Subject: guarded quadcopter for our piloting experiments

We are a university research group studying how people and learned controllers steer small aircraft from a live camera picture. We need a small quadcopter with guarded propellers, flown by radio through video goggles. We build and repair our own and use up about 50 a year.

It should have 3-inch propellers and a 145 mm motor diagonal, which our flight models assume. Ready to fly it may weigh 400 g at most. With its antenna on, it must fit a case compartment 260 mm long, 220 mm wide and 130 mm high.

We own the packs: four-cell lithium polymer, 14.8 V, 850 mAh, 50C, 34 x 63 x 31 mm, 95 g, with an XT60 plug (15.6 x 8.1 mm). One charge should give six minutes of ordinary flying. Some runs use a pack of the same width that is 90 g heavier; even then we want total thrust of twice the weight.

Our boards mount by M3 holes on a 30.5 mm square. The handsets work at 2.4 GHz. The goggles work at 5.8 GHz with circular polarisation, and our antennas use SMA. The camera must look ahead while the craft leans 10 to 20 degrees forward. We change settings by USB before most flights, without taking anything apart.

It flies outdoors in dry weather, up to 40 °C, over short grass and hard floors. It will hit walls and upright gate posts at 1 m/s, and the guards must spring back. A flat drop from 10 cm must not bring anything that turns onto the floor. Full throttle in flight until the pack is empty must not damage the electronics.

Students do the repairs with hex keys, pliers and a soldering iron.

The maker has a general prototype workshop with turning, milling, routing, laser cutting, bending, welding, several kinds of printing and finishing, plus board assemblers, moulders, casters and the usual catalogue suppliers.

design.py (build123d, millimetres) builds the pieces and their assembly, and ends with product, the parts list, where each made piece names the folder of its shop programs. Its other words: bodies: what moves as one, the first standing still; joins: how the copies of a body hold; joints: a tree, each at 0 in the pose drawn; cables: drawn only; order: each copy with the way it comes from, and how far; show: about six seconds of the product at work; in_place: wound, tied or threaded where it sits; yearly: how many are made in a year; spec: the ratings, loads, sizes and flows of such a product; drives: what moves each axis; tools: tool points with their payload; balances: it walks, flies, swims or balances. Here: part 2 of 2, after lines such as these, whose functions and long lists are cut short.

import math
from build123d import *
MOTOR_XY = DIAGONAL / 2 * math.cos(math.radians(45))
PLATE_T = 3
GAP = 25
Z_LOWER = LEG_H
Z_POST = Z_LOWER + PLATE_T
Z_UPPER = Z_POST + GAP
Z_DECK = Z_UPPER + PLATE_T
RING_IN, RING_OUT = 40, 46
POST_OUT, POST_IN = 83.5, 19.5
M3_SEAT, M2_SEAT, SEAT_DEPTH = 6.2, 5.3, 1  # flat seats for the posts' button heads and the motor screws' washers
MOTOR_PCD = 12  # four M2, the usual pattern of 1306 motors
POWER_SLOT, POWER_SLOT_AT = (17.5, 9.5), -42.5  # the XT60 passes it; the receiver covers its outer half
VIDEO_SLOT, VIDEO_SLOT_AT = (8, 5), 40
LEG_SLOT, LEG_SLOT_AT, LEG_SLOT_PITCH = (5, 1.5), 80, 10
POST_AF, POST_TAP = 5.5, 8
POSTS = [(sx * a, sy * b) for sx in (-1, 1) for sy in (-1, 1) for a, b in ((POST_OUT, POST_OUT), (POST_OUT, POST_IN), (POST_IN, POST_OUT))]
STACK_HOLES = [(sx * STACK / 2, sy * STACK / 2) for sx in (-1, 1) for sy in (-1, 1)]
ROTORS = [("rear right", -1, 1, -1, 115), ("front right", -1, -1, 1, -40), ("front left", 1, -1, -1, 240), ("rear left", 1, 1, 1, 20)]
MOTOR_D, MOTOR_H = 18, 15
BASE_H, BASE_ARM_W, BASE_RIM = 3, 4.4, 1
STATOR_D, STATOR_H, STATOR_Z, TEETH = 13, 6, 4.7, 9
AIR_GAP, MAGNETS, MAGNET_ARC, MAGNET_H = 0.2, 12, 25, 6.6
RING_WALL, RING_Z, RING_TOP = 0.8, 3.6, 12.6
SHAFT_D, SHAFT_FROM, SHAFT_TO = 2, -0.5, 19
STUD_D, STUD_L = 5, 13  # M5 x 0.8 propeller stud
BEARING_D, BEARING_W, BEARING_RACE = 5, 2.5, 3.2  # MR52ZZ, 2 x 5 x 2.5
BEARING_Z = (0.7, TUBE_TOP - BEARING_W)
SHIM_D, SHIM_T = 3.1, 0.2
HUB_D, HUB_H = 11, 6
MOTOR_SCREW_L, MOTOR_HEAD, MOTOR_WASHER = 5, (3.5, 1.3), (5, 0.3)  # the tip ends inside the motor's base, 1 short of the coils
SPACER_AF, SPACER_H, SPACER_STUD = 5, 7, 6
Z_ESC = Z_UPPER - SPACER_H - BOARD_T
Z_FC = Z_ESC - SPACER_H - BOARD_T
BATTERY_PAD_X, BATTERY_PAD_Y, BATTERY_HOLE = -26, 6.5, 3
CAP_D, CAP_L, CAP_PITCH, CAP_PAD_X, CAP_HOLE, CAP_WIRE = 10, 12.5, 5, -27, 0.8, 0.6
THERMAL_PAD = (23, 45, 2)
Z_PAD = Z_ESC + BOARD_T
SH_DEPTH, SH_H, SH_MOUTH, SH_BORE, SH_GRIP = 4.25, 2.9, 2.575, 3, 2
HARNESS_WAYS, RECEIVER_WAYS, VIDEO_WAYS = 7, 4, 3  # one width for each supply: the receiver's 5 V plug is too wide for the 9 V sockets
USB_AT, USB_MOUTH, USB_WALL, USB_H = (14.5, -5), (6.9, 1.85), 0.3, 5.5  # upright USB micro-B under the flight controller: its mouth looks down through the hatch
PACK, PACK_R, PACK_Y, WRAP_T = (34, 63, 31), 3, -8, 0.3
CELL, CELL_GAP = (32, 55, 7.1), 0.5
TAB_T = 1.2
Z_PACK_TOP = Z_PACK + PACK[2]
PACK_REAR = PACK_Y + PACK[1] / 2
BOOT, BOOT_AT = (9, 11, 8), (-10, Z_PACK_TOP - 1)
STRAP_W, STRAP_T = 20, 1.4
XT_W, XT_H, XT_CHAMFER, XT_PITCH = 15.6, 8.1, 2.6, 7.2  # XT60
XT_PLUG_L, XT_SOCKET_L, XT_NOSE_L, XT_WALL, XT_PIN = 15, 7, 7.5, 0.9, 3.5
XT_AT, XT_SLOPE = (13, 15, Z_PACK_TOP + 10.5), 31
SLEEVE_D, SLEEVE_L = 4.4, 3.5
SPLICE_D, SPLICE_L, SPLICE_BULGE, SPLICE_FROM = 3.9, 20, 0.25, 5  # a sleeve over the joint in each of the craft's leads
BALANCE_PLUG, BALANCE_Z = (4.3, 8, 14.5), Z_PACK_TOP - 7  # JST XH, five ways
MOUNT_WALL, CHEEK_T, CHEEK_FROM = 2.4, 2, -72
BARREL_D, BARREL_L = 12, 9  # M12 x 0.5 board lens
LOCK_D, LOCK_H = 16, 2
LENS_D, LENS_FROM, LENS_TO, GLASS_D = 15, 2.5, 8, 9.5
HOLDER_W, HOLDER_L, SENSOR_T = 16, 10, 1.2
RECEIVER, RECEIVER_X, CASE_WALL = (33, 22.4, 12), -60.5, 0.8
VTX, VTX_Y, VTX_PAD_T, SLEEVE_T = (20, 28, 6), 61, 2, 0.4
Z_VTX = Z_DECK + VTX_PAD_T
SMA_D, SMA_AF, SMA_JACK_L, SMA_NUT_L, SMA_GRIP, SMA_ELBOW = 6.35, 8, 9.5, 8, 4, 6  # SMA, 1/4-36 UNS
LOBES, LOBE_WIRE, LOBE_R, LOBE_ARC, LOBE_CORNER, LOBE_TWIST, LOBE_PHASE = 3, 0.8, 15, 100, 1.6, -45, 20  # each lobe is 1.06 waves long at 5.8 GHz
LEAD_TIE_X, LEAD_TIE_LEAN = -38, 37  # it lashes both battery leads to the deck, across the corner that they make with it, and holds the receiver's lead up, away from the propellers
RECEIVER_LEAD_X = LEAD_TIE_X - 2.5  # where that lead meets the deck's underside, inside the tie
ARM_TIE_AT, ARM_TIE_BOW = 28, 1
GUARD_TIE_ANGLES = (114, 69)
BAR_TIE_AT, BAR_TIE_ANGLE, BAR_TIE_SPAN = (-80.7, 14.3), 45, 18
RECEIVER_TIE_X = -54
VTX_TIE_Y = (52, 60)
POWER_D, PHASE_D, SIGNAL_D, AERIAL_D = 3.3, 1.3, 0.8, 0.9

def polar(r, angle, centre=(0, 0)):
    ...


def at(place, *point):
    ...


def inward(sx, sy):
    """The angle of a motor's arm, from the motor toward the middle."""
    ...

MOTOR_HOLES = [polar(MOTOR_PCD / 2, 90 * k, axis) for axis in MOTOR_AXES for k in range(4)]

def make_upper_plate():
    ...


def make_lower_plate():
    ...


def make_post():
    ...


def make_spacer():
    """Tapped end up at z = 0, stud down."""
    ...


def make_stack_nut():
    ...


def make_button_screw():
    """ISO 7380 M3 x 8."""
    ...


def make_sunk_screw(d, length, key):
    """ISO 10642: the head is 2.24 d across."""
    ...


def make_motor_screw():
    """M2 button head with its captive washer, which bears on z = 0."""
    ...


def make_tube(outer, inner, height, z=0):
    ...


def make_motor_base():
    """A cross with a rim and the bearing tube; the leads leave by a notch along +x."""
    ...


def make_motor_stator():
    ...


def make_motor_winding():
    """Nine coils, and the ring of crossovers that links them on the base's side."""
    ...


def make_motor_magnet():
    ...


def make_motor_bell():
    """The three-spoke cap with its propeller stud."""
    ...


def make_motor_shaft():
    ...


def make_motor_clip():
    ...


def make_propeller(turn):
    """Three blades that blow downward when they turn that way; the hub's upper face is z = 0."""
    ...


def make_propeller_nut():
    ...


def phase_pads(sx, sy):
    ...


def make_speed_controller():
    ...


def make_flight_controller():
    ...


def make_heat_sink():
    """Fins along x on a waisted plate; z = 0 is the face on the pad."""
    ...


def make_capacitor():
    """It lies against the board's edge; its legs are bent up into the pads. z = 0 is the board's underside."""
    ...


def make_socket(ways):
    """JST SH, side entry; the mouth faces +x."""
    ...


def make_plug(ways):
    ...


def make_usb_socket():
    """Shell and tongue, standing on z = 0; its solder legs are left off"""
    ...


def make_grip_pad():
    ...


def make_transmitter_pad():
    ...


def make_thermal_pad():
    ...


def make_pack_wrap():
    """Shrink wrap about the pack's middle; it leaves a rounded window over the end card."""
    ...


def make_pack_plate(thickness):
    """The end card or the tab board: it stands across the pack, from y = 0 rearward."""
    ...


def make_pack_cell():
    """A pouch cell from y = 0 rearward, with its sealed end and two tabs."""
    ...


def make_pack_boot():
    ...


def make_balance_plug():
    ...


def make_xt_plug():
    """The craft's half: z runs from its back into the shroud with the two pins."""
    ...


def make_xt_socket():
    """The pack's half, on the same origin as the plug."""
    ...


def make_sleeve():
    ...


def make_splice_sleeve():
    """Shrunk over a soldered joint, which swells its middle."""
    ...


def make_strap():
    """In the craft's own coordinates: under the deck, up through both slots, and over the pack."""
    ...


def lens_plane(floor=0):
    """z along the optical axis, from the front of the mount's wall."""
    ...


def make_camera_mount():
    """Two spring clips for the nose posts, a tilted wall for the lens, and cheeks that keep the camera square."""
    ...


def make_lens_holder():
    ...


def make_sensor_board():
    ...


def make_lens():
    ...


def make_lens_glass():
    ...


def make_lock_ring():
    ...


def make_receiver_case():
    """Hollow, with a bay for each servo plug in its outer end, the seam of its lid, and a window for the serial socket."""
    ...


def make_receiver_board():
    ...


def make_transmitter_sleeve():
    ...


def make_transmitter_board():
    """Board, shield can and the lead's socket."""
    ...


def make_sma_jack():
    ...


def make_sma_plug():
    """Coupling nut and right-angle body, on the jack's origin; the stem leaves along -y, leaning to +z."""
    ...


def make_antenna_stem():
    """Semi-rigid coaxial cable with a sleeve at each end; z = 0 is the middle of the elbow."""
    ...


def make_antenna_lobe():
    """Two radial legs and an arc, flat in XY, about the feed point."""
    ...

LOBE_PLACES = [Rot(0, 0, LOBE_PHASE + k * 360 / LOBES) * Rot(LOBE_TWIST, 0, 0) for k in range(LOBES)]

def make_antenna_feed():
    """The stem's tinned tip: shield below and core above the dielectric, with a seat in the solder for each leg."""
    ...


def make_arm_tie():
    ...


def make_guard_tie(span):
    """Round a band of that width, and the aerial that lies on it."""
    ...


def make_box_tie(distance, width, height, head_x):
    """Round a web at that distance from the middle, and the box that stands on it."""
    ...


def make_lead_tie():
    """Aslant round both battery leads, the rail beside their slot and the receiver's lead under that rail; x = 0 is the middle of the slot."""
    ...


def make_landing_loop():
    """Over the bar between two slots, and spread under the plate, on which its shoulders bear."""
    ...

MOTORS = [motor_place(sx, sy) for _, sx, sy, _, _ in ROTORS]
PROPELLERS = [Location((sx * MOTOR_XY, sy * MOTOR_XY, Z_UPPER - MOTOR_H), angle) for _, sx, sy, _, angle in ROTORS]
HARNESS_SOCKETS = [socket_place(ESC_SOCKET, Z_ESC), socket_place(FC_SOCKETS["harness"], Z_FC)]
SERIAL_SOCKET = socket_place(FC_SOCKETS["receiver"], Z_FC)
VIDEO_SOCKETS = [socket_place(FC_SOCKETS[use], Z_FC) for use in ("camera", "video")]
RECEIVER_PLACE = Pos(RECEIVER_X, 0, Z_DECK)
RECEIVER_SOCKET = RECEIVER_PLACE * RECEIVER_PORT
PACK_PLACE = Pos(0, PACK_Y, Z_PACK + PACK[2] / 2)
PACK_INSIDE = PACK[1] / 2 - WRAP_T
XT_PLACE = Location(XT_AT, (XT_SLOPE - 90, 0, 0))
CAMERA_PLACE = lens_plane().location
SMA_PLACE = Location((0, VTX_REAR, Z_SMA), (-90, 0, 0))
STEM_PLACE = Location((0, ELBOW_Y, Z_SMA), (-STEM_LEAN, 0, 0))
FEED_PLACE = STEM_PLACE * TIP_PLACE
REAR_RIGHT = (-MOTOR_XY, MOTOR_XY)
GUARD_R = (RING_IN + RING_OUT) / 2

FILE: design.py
# The straight run of the craft's red and black lead, from above the slot to the pack's edge
LEAD_RUNS = [(Vector(LEAD_TIE_X - 1, POWER_SLOT[1] / 2 - 1.5 * POWER_D - 0.2, Z_DECK + 7.5), Vector(-16, -23, Z_PACK_TOP + 2.9)),
             (Vector(LEAD_TIE_X - 1, POWER_SLOT[1] / 2 - POWER_D / 2 + 1, Z_DECK + 9), Vector(-16, -17, Z_PACK_TOP + 4))]
SPLICES = [Plane(foot, z_dir=top - foot).offset(SPLICE_FROM).location for foot, top in LEAD_RUNS]

if __name__ == "__main__":
    post, screw, spacer, stack_nut = make_post(), make_button_screw(), make_spacer(), make_stack_nut()
    stack_screw, motor_screw = make_sunk_screw(3, 8, 2), make_motor_screw()
    base, stator, winding, magnet, bell, shaft, clip = make_motor_base(), make_motor_stator(), make_motor_winding(), make_motor_magnet(), make_motor_bell(), make_motor_shaft(), make_motor_clip()
    ring = make_tube(MOTOR_D, MOTOR_D - 2 * RING_WALL, RING_TOP - RING_Z, RING_Z)
    shim = make_tube(SHIM_D, SHAFT_D, SHIM_T, BEARING_Z[0] - SHIM_T)
    outer_ring, inner_ring = make_tube(BEARING_D, BEARING_RACE + 0.1, BEARING_W), make_tube(BEARING_RACE, SHAFT_D, BEARING_W)
    clockwise, anticlockwise, propeller_nut = make_propeller(-1), make_propeller(1), make_propeller_nut()
    harness_socket, serial_socket, lead_socket = make_socket(HARNESS_WAYS), make_socket(RECEIVER_WAYS), make_socket(VIDEO_WAYS)
    harness_plug, serial_plug, lead_plug = make_plug(HARNESS_WAYS), make_plug(RECEIVER_WAYS), make_plug(VIDEO_WAYS)
    cell, sleeve, splice, lobe = make_pack_cell(), make_sleeve(), make_splice_sleeve(), make_antenna_lobe()
    arm_tie, guard_tie, landing_loop = make_arm_tie(), make_guard_tie(RING_OUT - RING_IN + 1), make_landing_loop()
    assembly = Compound(children=[
        Pos(0, 0, Z_UPPER) * make_upper_plate(),  # Upper plate-1
        Pos(0, 0, Z_LOWER) * make_lower_plate(),  # Lower plate-1
        *[Pos(x, y, Z_POST) * post for x, y in POSTS],  # Post
        *[Pos(x, y, Z_DECK - SEAT_DEPTH) * screw for x, y in POSTS],  # Post screw
        *[Location((x, y, Z_LOWER + SEAT_DEPTH), (180, 0, 0)) * screw for x, y in POSTS],  # Post screw
        *[Location((*polar(LEG_SLOT_AT, 90 * k), Z_LOWER), 90 * k + 90) * landing_loop for k in range(4)],  # Landing loop
        *[place * base for place in MOTORS],  # Motor base
        *[place * stator for place in MOTORS],  # Motor stator
        *[place * winding for place in MOTORS],  # Motor winding
        *[place * Pos(0, 0, z) * outer_ring for place in MOTORS for z in BEARING_Z],  # Motor bearing outer ring
        *[place * Pos(0, 0, z) * inner_ring for place in MOTORS for z in BEARING_Z],  # Motor bearing inner ring
        *[place * bell for place in MOTORS],  # Motor bell
        *[place * ring for place in MOTORS],  # Motor rotor ring
        *[place * Rot(0, 0, k * 360 / MAGNETS) * magnet for place in MOTORS for k in range(MAGNETS)],  # Motor magnet
        *[place * shaft for place in MOTORS],  # Motor shaft
        *[place * shim for place in MOTORS],  # Motor washer
        *[place * clip for place in MOTORS],  # Motor clip
        *[Pos(x, y, Z_DECK - SEAT_DEPTH) * motor_screw for x, y in MOTOR_HOLES],  # Motor screw
        *[place * clockwise for place in PROPELLERS[0::2]],  # Propeller CW
        *[place * anticlockwise for place in PROPELLERS[1::2]],  # Propeller CCW
        *[place * Pos(0, 0, MOTOR_H + HUB_H) * propeller_nut for place in MOTORS],  # Propeller nut
        *[Pos(x, y, Z_DECK - 0.04) * stack_screw for x, y in STACK_HOLES],  # Stack screw
        *[Pos(x, y, z) * spacer for z in (Z_UPPER, Z_ESC) for x, y in STACK_HOLES],  # Spacer
        *[Location((x, y, Z_FC), (180, 0, 0)) * stack_nut for x, y in STACK_HOLES],  # Stack nut
        Pos(0, 0, Z_ESC) * make_speed_controller(),  # Speed controller-1
        Pos(CAP_PAD_X, 0, Z_ESC) * make_capacitor(),  # Capacitor-1
        Pos(0, 0, Z_PAD) * make_thermal_pad(),  # Thermal pad-1
        Pos(0, 0, Z_PAD + THERMAL_PAD[2]) * make_heat_sink(),  # Heat sink-1
        Pos(0, 0, Z_FC) * make_flight_controller(),  # Flight controller-1
        Pos(*USB_AT, Z_FC) * Rot(0, 0, 90) * Rot(180, 0, 0) * make_usb_socket(),  # USB socket-1
        *[place * harness_socket for place in HARNESS_SOCKETS],  # Harness socket
        *[place * harness_plug for place in HARNESS_SOCKETS],  # Harness plug
        *[place * lead_socket for place in VIDEO_SOCKETS],  # Lead socket
        *[place * lead_plug for place in VIDEO_SOCKETS],  # Lead plug
        SERIAL_SOCKET * serial_socket,  # Serial socket-1
        *[place * serial_plug for place in (SERIAL_SOCKET, RECEIVER_SOCKET)],  # Serial plug
        Pos(0, PACK_Y, Z_DECK) * make_grip_pad(),  # Grip pad-1
        PACK_PLACE * make_pack_wrap(),  # Battery wrap-1
        PACK_PLACE * Pos(0, -PACK_INSIDE, 0) * make_pack_plate(TAB_T),  # Battery end card-1
        *[PACK_PLACE * Pos(0, TAB_T - PACK_INSIDE, (k - 1.5) * (CELL[2] + CELL_GAP)) * cell for k in range(4)],  # Battery cell
        PACK_PLACE * Pos(0, PACK_INSIDE - TAB_T, 0) * make_pack_plate(TAB_T),  # Battery tab board-1
        Pos(BOOT_AT[0], PACK_REAR, BOOT_AT[1]) * make_pack_boot(),  # Battery lead boot-1
        Pos((PACK[0] + BALANCE_PLUG[0]) / 2, STRAP_W / 2 - 2, BALANCE_Z) * make_balance_plug(),  # Balance plug-1
        XT_PLACE * make_xt_socket(),  # XT60 socket-1
        XT_PLACE * make_xt_plug(),  # XT60 plug-1
        *[XT_PLACE * Location((side * XT_PITCH / 2, 0, 0), (180, 0, 0)) * sleeve for side in (-1, 1)],  # Shrink sleeve
        *[XT_PLACE * Pos(side * XT_PITCH / 2, 0, XT_PLUG_L + XT_SOCKET_L) * sleeve for side in (-1, 1)],  # Shrink sleeve
        *[place * splice for place in SPLICES],  # Splice sleeve
        Pos(0, 0, 0) * make_strap(),  # Battery strap-1
        Pos(0, 0, Z_POST) * make_camera_mount(),  # Camera mount-1
        CAMERA_PLACE * make_lens_holder(),  # Camera body-1
        CAMERA_PLACE * make_sensor_board(),  # Camera sensor board-1
        CAMERA_PLACE * make_lens(),  # Camera lens-1
        CAMERA_PLACE * make_lens_glass(),  # Lens glass-1
        CAMERA_PLACE * make_lock_ring(),  # Lens lock ring-1
        RECEIVER_PLACE * make_receiver_case(),  # Receiver case-1
        RECEIVER_PLACE * make_receiver_board(),  # Receiver board-1
        RECEIVER_SOCKET * serial_socket,  # Receiver socket-1
        Pos(0, VTX_Y, Z_DECK) * make_transmitter_pad(),  # Transmitter pad-1
        Pos(0, VTX_Y, Z_VTX) * make_transmitter_sleeve(),  # Transmitter sleeve-1
        Pos(0, VTX_Y, Z_VTX) * make_transmitter_board(),  # Transmitter board-1
        SMA_PLACE * make_sma_jack(),  # SMA jack-1
        SMA_PLACE * make_sma_plug(),  # SMA plug-1
        STEM_PLACE * make_antenna_stem(),  # Antenna stem-1
        FEED_PLACE * make_antenna_feed(),  # Antenna feed-1
        *[FEED_PLACE * place * lobe for place in LOBE_PLACES],  # Antenna lobe
        *[Location((*polar(ARM_TIE_AT, inward(sx, sy), (sx * MOTOR_XY, sy * MOTOR_XY)), Z_UPPER), inward(sx, sy) + 90) * arm_tie for _, sx, sy, _, _ in ROTORS],  # Arm tie
        *[Location((*polar(GUARD_R, angle, REAR_RIGHT), Z_UPPER), angle) * guard_tie for angle in GUARD_TIE_ANGLES],  # Guard tie
        Location((*BAR_TIE_AT, Z_UPPER), BAR_TIE_ANGLE) * make_guard_tie(BAR_TIE_SPAN),  # Side bar tie-1
        Location((LEAD_TIE_X, 0, Z_UPPER + PLATE_T / 2), (0, LEAD_TIE_LEAN, 90)) * make_lead_tie(),  # Battery lead tie-1
        Location((RECEIVER_TIE_X, 0, Z_UPPER), 90) * make_box_tie(-RECEIVER_TIE_X, RECEIVER[1], RECEIVER[2], -7.5),  # Receiver tie-1
        Pos(0, VTX_TIE_Y[0], Z_UPPER) * make_box_tie(VTX_TIE_Y[0], VTX[0], VTX_PAD_T + VTX[2], 7),  # Transmitter front tie-1
        Pos(0, VTX_TIE_Y[1], Z_UPPER) * make_box_tie(VTX_TIE_Y[1], VTX[0], VTX_PAD_T + VTX[2], 7),  # Transmitter rear tie-1
    ])


# ================================================================ wiring
def lead(d, finish, *corners, bend=3.3):
    """A wire along straight runs, each corner rounded to so many diameters, or to what the runs leave room for."""
    points = [Vector(corner) for corner in corners]
    ways = [(b - a).normalized() for a, b in zip(points, points[1:])]
    needs = [0, *(math.tan(math.radians(a.get_angle(b)) / 2) for a, b in zip(ways, ways[1:])), 0]
    room = [(b - a).length / max(p + q, 1e-6) for a, b, p, q in zip(points, points[1:], needs, needs[1:])]
    through = [(points[0], ways[0])]
    for k in range(1, len(ways)):
        radius, before, after = min(bend * d, room[k - 1], room[k]), ways[k - 1], ways[k]
        middle = points[k] + (after - before).normalized() * radius * (math.hypot(1, needs[k]) - 1)
        through += [(points[k] - before * radius * needs[k], before), (middle, (before + after).normalized()), (points[k] + after * radius * needs[k], after)]
    through.append((points[-1], ways[-1]))
    kept = [spot for spot, following in zip(through, through[1:]) if (following[0] - spot[0]).length > 0.4] + through[-1:]
    return {"d": d, "finish": finish, "through": [["frame", [round(v, 2) for v in point], [round(v, 3) for v in way]] for point, way in kept]}


def pin(place, ways, k, out=0):
    """Where wire k leaves a JST SH plug, or a point that far out from it."""
    return at(place, SH_MOUTH + SH_GRIP + out, k - (ways - 1) / 2, SH_H / 2)


RED, BLACK, YELLOW, WHITE = "#d2281e rubber", "black rubber", "yellow rubber", "white rubber"
Z_POWER = Z_PAD + POWER_D / 2
XT_END = XT_PLUG_L + XT_SOCKET_L + SLEEVE_L
Z_AERIAL = Z_DECK + AERIAL_D / 2 + 0.1
RECEIVER_IN, RECEIVER_OUT = RECEIVER_X + RECEIVER[0] / 2, RECEIVER_X - RECEIVER[0] / 2


def phase_leads():
    """Under the arm, then down past the board's edge and onto its underside, where the iron reaches them with both boards in place."""
    for place, (_, sx, sy, _, _) in zip(MOTORS, ROTORS):
        for k, pad in enumerate(phase_pads(sx, sy)):
            side, under, z = sx * sy * (1 - k) * (PHASE_D + 0.05), PHASE_D / 2 + 0.15, Z_ESC - PHASE_D / 2
            lane = (pad[0], pad[1] + sy * (11 - 2 * k), z)
            yield lead(PHASE_D, BLACK, at(place, MOTOR_D / 2 - 2, side, under), at(place, ARM_TIE_AT + 4 + 0.8 * k, side, under), lane, (*pad, z))


def power_leads():
    """From the battery pads up through the deck and its tie, across the pack, and back under the strap to the plug."""
    for side, colour, (foot, top) in zip((1, -1), (RED, BLACK), LEAD_RUNS):
        x, z, lane = side * XT_PITCH / 2, Z_PACK_TOP + POWER_D / 2 + 0.05, POWER_SLOT[1] / 2 - POWER_D - side * POWER_D / 2
        dive = at(XT_PLACE, x, 0, (z - XT_AT[2]) / math.sin(math.radians(XT_SLOPE)))
        yield lead(POWER_D, colour, (BATTERY_PAD_X, -side * BATTERY_PAD_Y, Z_POWER), (foot.X + 0.5, lane - (side < 0), Z_POWER), foot, top, (dive.X, top.Y, z), dive, at(XT_PLACE, x, 0, -SLEEVE_L))
        yield lead(POWER_D, colour, (BOOT_AT[0] + 1.8 * side, PACK_REAR + BOOT[1], BOOT_AT[1] - 1.2 * side), (9 + x, 52, BOOT_AT[1] + 6), at(XT_PLACE, x, 0, XT_END + 18), at(XT_PLACE, x, 0, XT_END))


def signal_leads():
    upper, lower = HARNESS_SOCKETS
    camera, video = VIDEO_SOCKETS
    for k, colour in enumerate((RED, BLACK, YELLOW, "green rubber", "blue rubber", WHITE, "orange rubber")):
        yield lead(SIGNAL_D, colour, pin(upper, HARNESS_WAYS, k), pin(upper, HARNESS_WAYS, k, 5), pin(lower, HARNESS_WAYS, k, 8), pin(lower, HARNESS_WAYS, k))
    for k, colour in enumerate((RED, BLACK, YELLOW, WHITE)):
        start, bow, z = pin(SERIAL_SOCKET, RECEIVER_WAYS, k), pin(RECEIVER_SOCKET, RECEIVER_WAYS, k, 3), Z_UPPER - SIGNAL_D / 2
        yield lead(SIGNAL_D, colour, start, pin(SERIAL_SOCKET, RECEIVER_WAYS, k, 6), (RECEIVER_LEAD_X, start.Y, z), (bow.X, start.Y, z), (bow.X, bow.Y, z), bow, pin(RECEIVER_SOCKET, RECEIVER_WAYS, k))
    for k, colour in enumerate((RED, BLACK, YELLOW)):
        back = -MOUNT_WALL - HOLDER_L - SENSOR_T
        yield lead(SIGNAL_D, colour, pin(camera, VIDEO_WAYS, k), pin(camera, VIDEO_WAYS, k, 8), at(CAMERA_PLACE, k - 1, 4, back - 8), at(CAMERA_PLACE, k - 1, 4, back))
        start, z = pin(video, VIDEO_WAYS, k), Z_VTX + 3.5
        yield lead(SIGNAL_D, colour, start, (start.X, VIDEO_SLOT_AT, start.Z), (start.X, VIDEO_SLOT_AT, z), (start.X, VTX_Y - VTX[1] / 2, z))
    for k, colour in enumerate((BLACK, "blue rubber", "green rubber", YELLOW, RED)):
        x, z, behind = (PACK[0] + BALANCE_PLUG[0]) / 2, BALANCE_Z + 2.5 * (k - 2), PACK_REAR + 7
        yield lead(SIGNAL_D, colour, (8, PACK_REAR, z - 8), (8, behind, z - 8), (x, behind, z - 6), (x, PACK_REAR - 5, z), (x, STRAP_W / 2 - 2 + BALANCE_PLUG[1] / 2, z))


def aerials():
    def tied(place, side):
        return [at(place, 0, side * way * 4, Z_AERIAL - Z_UPPER) for way in (-1, 1)]

    first, second = (Location((*polar(GUARD_R, angle, REAR_RIGHT), Z_UPPER), angle) for angle in GUARD_TIE_ANGLES)
    yield lead(AERIAL_D, BLACK, (RECEIVER_OUT + 8, RECEIVER[1] / 2, Z_AERIAL + 1.5), (RECEIVER_OUT + 8, RECEIVER[1] / 2 + 4, Z_AERIAL + 1), (RECEIVER_OUT + 2, RECEIVER[1] / 2 + 4, Z_AERIAL),
               (*BAR_TIE_AT, Z_AERIAL), (5 - POST_OUT, POST_IN + 3, Z_AERIAL), (-RING_OUT - MOTOR_XY + 6, MOTOR_XY, Z_AERIAL + 1), (-POST_OUT + 2, POST_OUT - 6, Z_AERIAL + 1),
               *tied(first, -1), (*polar(GUARD_R, 92, REAR_RIGHT), Z_AERIAL), *tied(second, -1))
    yield lead(AERIAL_D, BLACK, (RECEIVER_IN, -8.5, Z_DECK + 9), (RECEIVER_IN + 4, -11, Z_DECK + 8), (-38, -22, Z_DECK - 1), (-38, -24, Z_UPPER - 5))


def copies(name, *numbers):
    return [f"{name}-{n}" for n in numbers]


def each(name, count):
    return copies(name, *range(1, count + 1))


def motor_fixed(n):
    return [f"Motor base-{n}", f"Motor stator-{n}", f"Motor winding-{n}", *copies("Motor bearing outer ring", 2 * n - 1, 2 * n)]


def motor_turning(n):
    return [f"Motor bell-{n}", f"Motor rotor ring-{n}", f"Motor shaft-{n}", f"Motor washer-{n}", f"Motor clip-{n}", *copies("Motor bearing inner ring", 2 * n - 1, 2 * n),
            *copies("Motor magnet", *range(MAGNETS * (n - 1) + 1, MAGNETS * n + 1))]


def thread(male, d, pitch, start, end, x=0, y=0):
    return {"male": male, "d": d, "pitch": pitch, "from": [x, y, start], "to": [x, y, end]}


def bought(name, finish, material, grams, *threads, **more):
    return {"bought": name, "finish": finish, "material": material, "grams": grams, **({"threads": list(threads)} if threads else {}), **more}


MOTOR = "brushless outrunner motor 1306 4000 KV, sensorless, 14.8 V 13 A"
BATTERY = "LiPo battery 4S 14.8 V 0.85 Ah 50C with XT60 and balance lead"
CAMERA = "FPV camera 700 TVL, 5 to 17 V 1 W, with M12 lens"
RADIO = "2.4 GHz receiver, 6 channels and a serial socket, 5 V 0.2 W"
TRANSMITTER = "5.8 GHz video transmitter 200 mW, 7 to 24 V 2.5 W, SMA"
COAX = "RG402 semi-rigid coaxial stem with right-angle SMA plug"
GREEN_TIE = bought("cable tie 2.5 x 100", "#0f7a48 plastic", "PA6", 0.15, flexible=True)
LEG = bought("cable tie 3.6 x 100", "#ece4dc plastic", "PA6", 0.3, flexible=True)
WHITE_TIE = bought("cable tie 3.2 x 140", "#ece4dc plastic", "PA6", 0.5, flexible=True)
PROPELLER_COPIES = ["Propeller CW-1", "Propeller CCW-1", "Propeller CW-2", "Propeller CCW-2"]
BATTERY_COPIES = ["Battery wrap-1", "Battery end card-1", *each("Battery cell", 4), "Battery tab board-1", "Battery lead boot-1"]
NOSE_POSTS = [f"Post-{n}" for n, (x, y) in enumerate(POSTS, 1) if (abs(x), y) == (POST_IN, -POST_OUT)]
TRANSMITTER_TIES = ["Transmitter front tie-1", "Transmitter rear tie-1"]
UP, DOWN = [0, 0, 1], [0, 0, -1]
LENS_WAY, XT_WAY = list(lens_plane().z_dir), [0, *polar(1, XT_SLOPE)]
RPM = 6  # degrees a second


def spin(*turns):
    """Each rotor so many turns on from the start, in its own direction."""
    return {f"{name} rotor": 360 * turn * count for (name, _, _, turn, _), count in zip(ROTORS, turns)}


product = {
    "name": "Guarded FPV quadcopter",
    "yearly": 50,
    "pieces": {
        "Upper plate": {"folder": "upper_plate", "material": "PA6", "finish": "#ece4dc plastic"},
        "Lower plate": {"folder": "lower_plate", "material": "PA6", "finish": "#ece4dc plastic"},
        "Camera mount": {"folder": "camera_mount", "material": "PETG", "finish": "#58c038 plastic"},
        "Speed controller": {"folder": "speed_controller", "material": "FR4", "finish": "black plastic"},
        "Flight controller": {"folder": "flight_controller", "material": "FR4", "finish": "black plastic"},
        "Heat sink": {"folder": "heat_sink", "material": "aluminium 6061-T6", "finish": "black anodised aluminium"},
        "Thermal pad": {"folder": "thermal_pad", "material": "silicone", "finish": "grey rubber"},
        "Grip pad": {"folder": "grip_pad", "material": "rubber EPDM", "finish": "black rubber"},
        "Transmitter pad": {"folder": "transmitter_pad", "material": "foam", "finish": "black rubber"},
        "Antenna lobe": {"folder": "antenna_lobe", "material": "copper", "finish": "copper"},
        "Post": bought("nylon hexagon standoff M3x25, 5.5 across flats, tapped both ends", "black plastic", "PA6", 0.6, thread(False, 3, 0.5, 0, POST_TAP), thread(False, 3, 0.5, GAP, GAP - POST_TAP)),
        "Post screw": {"bought": "ISO7380 M3x8", "finish": "blackened steel"},  # 6 mm of thread in the nylon post
        "Stack screw": {"bought": "ISO10642 M3x8", "finish": "blackened steel"},
        # Drawn up to 0.08 N m, which puts 13 MPa under the washer
        "Motor screw": bought("button head socket screw M2x5 with captive washer and locking patch", "blackened steel", "bolt steel 23MnB4", 0.2, thread(True, 2, 0.4, MOTOR_WASHER[1] - MOTOR_SCREW_L, 0)),
        "Spacer": bought("nylon hexagon spacer M3x7+6", "black plastic", "PA6", 0.2, thread(False, 3, 0.5, 0, -SPACER_STUD), thread(True, 3, 0.5, -SPACER_H, -SPACER_H - SPACER_STUD)),
        "Stack nut": bought("nylon hexagon nut M3", "black plastic", "PA6", 0.05, thread(False, 3, 0.5, 0, 2.4)),
        "Motor base": bought(MOTOR, "black paint", "aluminium 6061-T6", 1.4, *(thread(False, 2, 0.4, 0, BASE_H, *polar(MOTOR_PCD / 2, 45 + 90 * k)) for k in range(4))),
        "Motor stator": bought(MOTOR, "#5a7a50 paint", "electrical steel M270-35A", 2.5),
        "Motor winding": bought(MOTOR, "copper", "copper", 1.5),
        "Motor bearing outer ring": bought(MOTOR, "steel", "bearing steel 100Cr6", 0.12),
        "Motor bearing inner ring": bought(MOTOR, "steel", "bearing steel 100Cr6", 0.08),
        "Motor bell": bought(MOTOR, "black paint", "aluminium 7075-T6", 1.5, thread(True, STUD_D, 0.8, MOTOR_H + STUD_L, MOTOR_H + 4)),
        "Motor rotor ring": bought(MOTOR, "black paint", "mild steel S235", 3),
        "Motor magnet": bought(MOTOR, "nickel", "neodymium", 0.24),
        "Motor shaft": bought(MOTOR, "steel", "stainless steel 420", 0.5),
        "Motor washer": bought(MOTOR, "brass", "brass C260", 0.01),
        "Motor clip": bought(MOTOR, "steel", "spring steel", 0.03),
        "Propeller CW": bought("three-blade propeller 3x3 inch, clockwise", "#e6e2e0 plastic", "PC", 1.4),
        "Propeller CCW": bought("three-blade propeller 3x3 inch, anticlockwise", "#e6e2e0 plastic", "PC", 1.4),
        "Propeller nut": {"bought": "ISO7040 M5", "finish": "blackened steel"},
        "Capacitor": bought("low-ESR electrolytic capacitor 330 uF 35 V, 10 x 12.5", "black plastic", "aluminium", 1.6),
        "USB socket": bought("Molex 105133-0001 upright USB micro-B socket", "nickel", "stainless steel 304", 0.3),
        "Harness socket": bought("JST SM07B-SRSS-TB socket", "#e8e0c8 plastic", "PA6", 0.15),
        "Harness plug": bought("JST SHR-07V-S plug", "white plastic", "PA6", 0.1),
        "Lead socket": bought("JST SM03B-SRSS-TB socket", "#e8e0c8 plastic", "PA6", 0.1),
        "Lead plug": bought("JST SHR-03V-S plug", "white plastic", "PA6", 0.06),
        "Serial socket": bought("JST SM04B-SRSS-TB socket", "#e8e0c8 plastic", "PA6", 0.11),
        "Serial plug": bought("JST SHR-04V-S plug", "white plastic", "PA6", 0.07),
        "Battery wrap": bought(BATTERY, "#c8283a plastic", "PVC", 3),
        "Battery end card": bought(BATTERY, "#9c1428 plastic", "PVC", 1),
        "Battery cell": bought(BATTERY, "aluminium", "lithium polymer pouch cell", 20.5),
        "Battery tab board": bought(BATTERY, "green plastic", "FR4", 3),
        "Battery lead boot": bought(BATTERY, "black rubber", "PVC", 2),
        "Balance plug": bought("JST XHP-5 balance plug", "white plastic", "PA6", 0.5),
        "XT60 socket": bought("XT60 female connector, 60 A", "#e8a828 plastic", "PA6", 3.5),
        "XT60 plug": bought("XT60 male connector, 60 A", "#e8a828 plastic", "PA6", 3.5),
        "Shrink sleeve": bought("heat-shrink sleeve 4.8", "black rubber", "PVC", 0.1),
        "Splice sleeve": bought("heat-shrink sleeve 4.8, red", "#dc4630 rubber", "PVC", 0.2),
        "Battery strap": bought("hook-and-loop battery strap 20 x 200", "black fabric", "fabric", 4.5, flexible=True),
        "Camera body": bought(CAMERA, "black plastic", "ABS", 2, thread(False, BARREL_D, 0.5, -MOUNT_WALL, -MOUNT_WALL - HOLDER_L)),
        "Camera sensor board": bought(CAMERA, "green plastic", "FR4", 1.5),
        "Camera lens": bought("M12 board lens 2.8 mm", "black plastic", "aluminium 6061-T6", 4, thread(True, BARREL_D, 0.5, -BARREL_L, LENS_FROM)),
        "Lens glass": bought("M12 board lens 2.8 mm", "#20141c glass", "glass", 0.5),
        "Lens lock ring": bought("M12 x 0.5 lens lock ring", "black plastic", "aluminium 6061-T6", 0.5, thread(False, BARREL_D, 0.5, 0, LOCK_H)),
        "Receiver case": bought(RADIO, "#262222 plastic", "ABS", 3.5),
        "Receiver board": bought(RADIO, "brass", "FR4", 5),
        "Receiver socket": bought(RADIO, "#e8e0c8 plastic", "PA6", 0.1),
        "Transmitter sleeve": bought(TRANSMITTER, "#e0d6d4 plastic", "PVC", 0.8),
        "Transmitter board": bought(TRANSMITTER, "nickel", "FR4", 6),
        "SMA jack": bought(TRANSMITTER, "gold", "brass C360", 2, thread(True, SMA_D, 0.706, SMA_JACK_L, 2)),
        "SMA plug": bought(COAX, "gold", "brass C360", 3.5, thread(False, SMA_D, 0.706, SMA_JACK_L - SMA_GRIP, SMA_JACK_L)),
        "Antenna stem": bought(COAX, "#1c3c70 plastic", "copper", 2.5),
        "Antenna feed": bought(COAX, "copper", "copper", 0.4),
        "Arm tie": GREEN_TIE,
        "Guard tie": GREEN_TIE,
        "Side bar tie": GREEN_TIE,
        "Battery lead tie": GREEN_TIE,
        "Landing loop": LEG,
        "Receiver tie": WHITE_TIE,
        "Transmitter front tie": WHITE_TIE,
        "Transmitter rear tie": WHITE_TIE,
    },
    "bodies": {"frame": ["Upper plate-1"], **{f"{rotor[0]} rotor": [*motor_turning(n), PROPELLER_COPIES[n - 1], f"Propeller nut-{n}"] for n, rotor in enumerate(ROTORS, 1)}},

    "joins": [
        ["Capacitor-1", "Speed controller-1", "solder"],
        ["Capacitor-1", "Speed controller-1", "glue"],  # a bead of silicone at the board's edge takes the shaking off its legs
        ["Harness socket-1", "Speed controller-1", "solder"],
        # The gap pad is self-adhesive on both faces, with a neutral-cured grade that spares the copper; spacers and deck keep the sink captive.
        *[["Thermal pad-1", face, "glue"] for face in ("Speed controller-1", "Heat sink-1")],
        *[[socket, "Flight controller-1", "solder"] for socket in ["Harness socket-2", "USB socket-1", "Serial socket-1", *each("Lead socket", 2)]],
        *[[f"Harness plug-{n}", f"Harness socket-{n}", "press"] for n in (1, 2)],
        *[[f"Lead plug-{n}", f"Lead socket-{n}", "press"] for n in (1, 2)],
        ["Serial plug-1", "Serial socket-1", "press"],
        ["Serial plug-2", "Receiver socket-1", "press"],
        *[["Camera mount-1", post, "press"] for post in NOSE_POSTS],
        ["XT60 socket-1", "XT60 plug-1", "press"],
        *[[f"Shrink sleeve-{n}", "XT60 plug-1" if n < 3 else "XT60 socket-1", "glue"] for n in range(1, 5)],  # shrunk over the solder cups
        ["Battery lead boot-1", "Battery wrap-1", "glue"],
        *[[cell, "Battery tab board-1", "solder"] for cell in each("Battery cell", 4)],
        ["Camera sensor board-1", "Camera body-1", "glue"],
        ["Grip pad-1", "Upper plate-1", "glue"],
        ["Transmitter pad-1", "Upper plate-1", "glue"],
        ["Transmitter pad-1", "Transmitter sleeve-1", "glue"],
        *[[lobe, "Antenna feed-1", "solder"] for lobe in each("Antenna lobe", LOBES)],
        *[[tie, "Upper plate-1", "tie"] for tie in [*each("Arm tie", 4), *each("Guard tie", 2), "Side bar tie-1", "Battery lead tie-1", "Receiver tie-1", *TRANSMITTER_TIES, "Battery strap-1"]],
        *[[loop, "Lower plate-1", "tie"] for loop in each("Landing loop", 4)],
        ["Receiver tie-1", "Receiver case-1", "tie"],
        *[[tie, "Transmitter sleeve-1", "tie"] for tie in TRANSMITTER_TIES],
        ["Battery strap-1", "Battery wrap-1", "tie"],
        ["Battery strap-1", "Balance plug-1", "tie"],
    ],
    "joints": [{"name": f"{name} rotor", "type": "hinge", "on": "frame", "moves": f"{name} rotor", "at": [sx * MOTOR_XY, sy * MOTOR_XY, Z_UPPER - STATOR_Z - STATOR_H / 2], "axis": UP} for name, sx, sy, _, _ in ROTORS],
    # Direct drive at 2.4 mN m an ampere: 10 A rated, 13 A peak, 40,000 rpm with the propeller on.
    # As on all such motors the rating holds in the propeller's draught and for the minute that a pack lasts at it; hovering takes 2 A.
    "drives": [{"joint": f"{rotor[0]} rotor", "by": [f"Motor stator-{n}", f"Motor rotor ring-{n}"], "rated": 0.024, "peak": 0.031, "speed": 40000 * RPM, "brake": False} for n, rotor in enumerate(ROTORS, 1)],
    "tools": [{"on": "Upper plate-1", "at": [0, 0, Z_DECK], "payload_kg": 0.09}],
    "balances": True,
    # Rails: 14.8 V (16.8 V full), 52.5 A peak, from the pack by the XT60 and two 14 AWG leads to the speed controller, with a 35 V capacitor and a 17 V suppressor across it;
    #   12 V, 0.03 A, and 3.3 V, 0.05 A, from that board's regulators for its gate drivers and its processors;
    #   14.8 V, 0.4 A, through a 0.75 A resettable fuse and the harness to the flight controller; there 9 V, 0.4 A, from one converter for camera and transmitter,
    #   5 V, 0.3 A, from a second converter or from USB, each behind its own diode, for receiver and beeper, and 3.3 V, 0.1 A, from its regulator.
    # The pack gives 42.5 A steadily and the peak in bursts: shunts in its return report the current, and after 2 s over 42.5 A the flight controller cuts the throttles back to it.
    # At 37 A the speed controller loses 13 W, which its copper and its heat sink give to the rotors' draught.
    # The pack has no protection board and the motor rail no fuse, as is usual on such craft; the flight controller measures the pack and beeps when it is low.
    # Motors: each has a bridge of six transistors, a gate driver and a processor on the speed controller, and three 24 AWG silicone leads under its arm (13 A peak).
    #   They have no brake and no encoder: the processor reads the idle winding. The harness brings the four throttle signals and takes back the current's.
    #   The processors' temperatures come back along the throttle wires; above 100 degrees the flight controller cuts all four throttles back.
    # Sensors: the gyroscope and accelerometer are on the flight controller. Receiver, by a four-way plug: 5 V, ground, serial data in, telemetry out.
    #   Camera and transmitter, by three-way plugs with one pin-out: 9 V, ground, video.
    # Stopping: the handset's arming switch, or loss of its signal, cuts all four bridges; pulling the XT60 isolates the craft.
    "cables": [*phase_leads(), *power_leads(), *signal_leads(), *aerials()],
    "order": [
        {"put": ["Upper plate-1"]},
        *[{"put": motor_fixed(n) + motor_turning(n), "from": DOWN, "travel": 30} for n in range(1, 5)],
        {"put": each("Motor screw", 16), "from": UP, "travel": 10},
        {"put": each("Stack screw", 4), "from": UP, "travel": 12},
        {"put": each("Spacer", 4), "from": DOWN, "travel": 15},
        {"put": ["Grip pad-1", "Transmitter pad-1"], "from": UP, "travel": 10},
        # The strap goes in while both slots are open from below, and stays undone until the pack is on; a new one is drawn through by the old.
        {"put": ["Battery strap-1"], "in_place": "threaded"},
        # Plug, leads and board are soldered together on the bench; the plug goes up through the power slot as the board is fitted.
        {"group": "craft's plug", "steps": [
            {"put": ["XT60 plug-1"]},
            {"put": each("Shrink sleeve", 2), "from": [-v for v in XT_WAY], "travel": 10}]},
        {"group": "speed controller", "steps": [
            {"put": ["Speed controller-1"]},
            {"put": ["Harness socket-1"], "from": UP, "travel": 10},
            # Pad and sink are pressed on between four pins that stand in the board's holes.
            {"put": ["Thermal pad-1"], "from": UP, "travel": 10},
            {"put": ["Heat sink-1"], "from": UP, "travel": 10},
            {"put": ["Capacitor-1"], "path": [[0, 0, -6], [-20, 0, 0]]}]},
        {"put": ["@speed controller"], "from": DOWN, "travel": 30},
        {"put": copies("Spacer", 5, 6, 7, 8), "from": DOWN, "travel": 15},
        # With the plate on its back, the motor leads are now soldered onto the board's open face.
        *[{"put": [f"Splice sleeve-{n}"], "from": list(Plane(place).z_dir), "travel": SPLICE_L} for n, place in enumerate(SPLICES, 1)],  # they come on the leads
        {"group": "flight controller", "steps": [
            {"put": ["Flight controller-1"]},
            {"put": ["Harness socket-2", "Serial socket-1", *each("Lead socket", 2)], "from": UP, "travel": 10},
            {"put": ["USB socket-1"], "from": DOWN, "travel": 10}]},
        {"put": ["@flight controller"], "from": DOWN, "travel": 20},
        {"put": each("Stack nut", 4), "from": DOWN, "travel": 10},
        {"put": each("Harness plug", 2), "from": [1, 0, 0], "travel": 10},
        {"put": ["Serial plug-1"], "from": [-1, 0, 0], "travel": 8},
        # The receiver's lead is laid along the deck's underside, and one tie takes it and both battery leads.
        {"put": ["Battery lead tie-1"], "in_place": "tied"},
        *[{"put": [f"Lead plug-{n}"], "from": way, "travel": 8} for n, way in enumerate(([0, -1, 0], [0, 1, 0]), 1)],
        {"put": each("Post", 12), "from": DOWN, "travel": 10},
        {"put": each("Post screw", 12), "from": UP, "travel": 12},
        {"group": "lens", "steps": [
            {"put": ["Camera lens-1", "Lens glass-1"]},
            {"put": ["Lens lock ring-1"], "from": [-v for v in LENS_WAY], "travel": 15}]},
        {"group": "camera", "steps": [
            {"put": ["Camera mount-1"]},
            {"put": ["Camera body-1", "Camera sensor board-1"], "from": [-v for v in LENS_WAY], "travel": 25},
            {"put": ["@lens"], "from": LENS_WAY, "travel": 20}]},
        {"put": ["@camera"], "from": DOWN, "travel": 30},
        {"put": ["Receiver case-1", "Receiver board-1", "Receiver socket-1"], "from": UP, "travel": 15},
        {"put": ["Serial plug-2"], "from": [0, 1, 0], "travel": 8},
        {"put": ["Transmitter sleeve-1", "Transmitter board-1", "SMA jack-1"], "from": UP, "travel": 15},
        {"put": ["Receiver tie-1", *TRANSMITTER_TIES, *each("Arm tie", 4), *each("Guard tie", 2), "Side bar tie-1"], "in_place": "tied"},
        {"group": "antenna", "steps": [
            {"put": ["Antenna stem-1", "Antenna feed-1", "SMA plug-1"]},
            *[{"put": [f"Antenna lobe-{n}"], "from": list(Plane(FEED_PLACE * place).x_dir), "travel": 10} for n, place in enumerate(LOBE_PLACES, 1)]]},
        {"put": ["@antenna"], "from": [0, 1, 0], "travel": 15},
        {"put": PROPELLER_COPIES, "from": DOWN, "travel": 20},
        {"put": each("Propeller nut", 4), "from": DOWN, "travel": 12},
        {"group": "lower guard", "steps": [
            {"put": ["Lower plate-1"]},
            {"put": each("Landing loop", 4), "in_place": "tied"}]},
        {"put": ["@lower guard"], "from": DOWN, "travel": 20},
        {"put": copies("Post screw", *range(13, 25)), "from": DOWN, "travel": 12},
        {"put": BATTERY_COPIES, "from": UP, "travel": 40},
        {"put": ["Balance plug-1"], "from": [1, 0, 0], "travel": 10},
        # The plug, which has hung on its leads, is laid on the pack, and the strap is closed over them.
        {"put": ["@craft's plug"], "from": XT_WAY, "travel": 20},
        # The socket and its sleeves come on the pack's leads and are plugged in last
        {"group": "pack's socket", "steps": [
            {"put": ["XT60 socket-1"]},
            {"put": copies("Shrink sleeve", 3, 4), "from": XT_WAY, "travel": 10}]},
        {"put": ["@pack's socket"], "from": XT_WAY, "travel": 20},
    ],
    "show": [
        {"move": spin(1, 1, 1, 1), "seconds": 1.2},
        {"move": spin(5, 5, 5, 5), "seconds": 1.6, "steady": True},
        {"move": spin(10, 8, 10, 8), "seconds": 1.6, "steady": True},
        {"move": spin(15, 11, 13, 13), "seconds": 1.6, "steady": True},
    ],
    "spec": {"grams": 360, "volts": 14.8, "watts": 120, "run_hours": 0.1, "rpm": 40000, "use": "outdoor",
             "mates": [["Upper plate-1", "holes 30.5"]],
             "loads": [{"on": f"Motor base-{n}", "newtons": 2.4, "way": UP} for n in range(1, 5)]},  # each rotor's full thrust
}
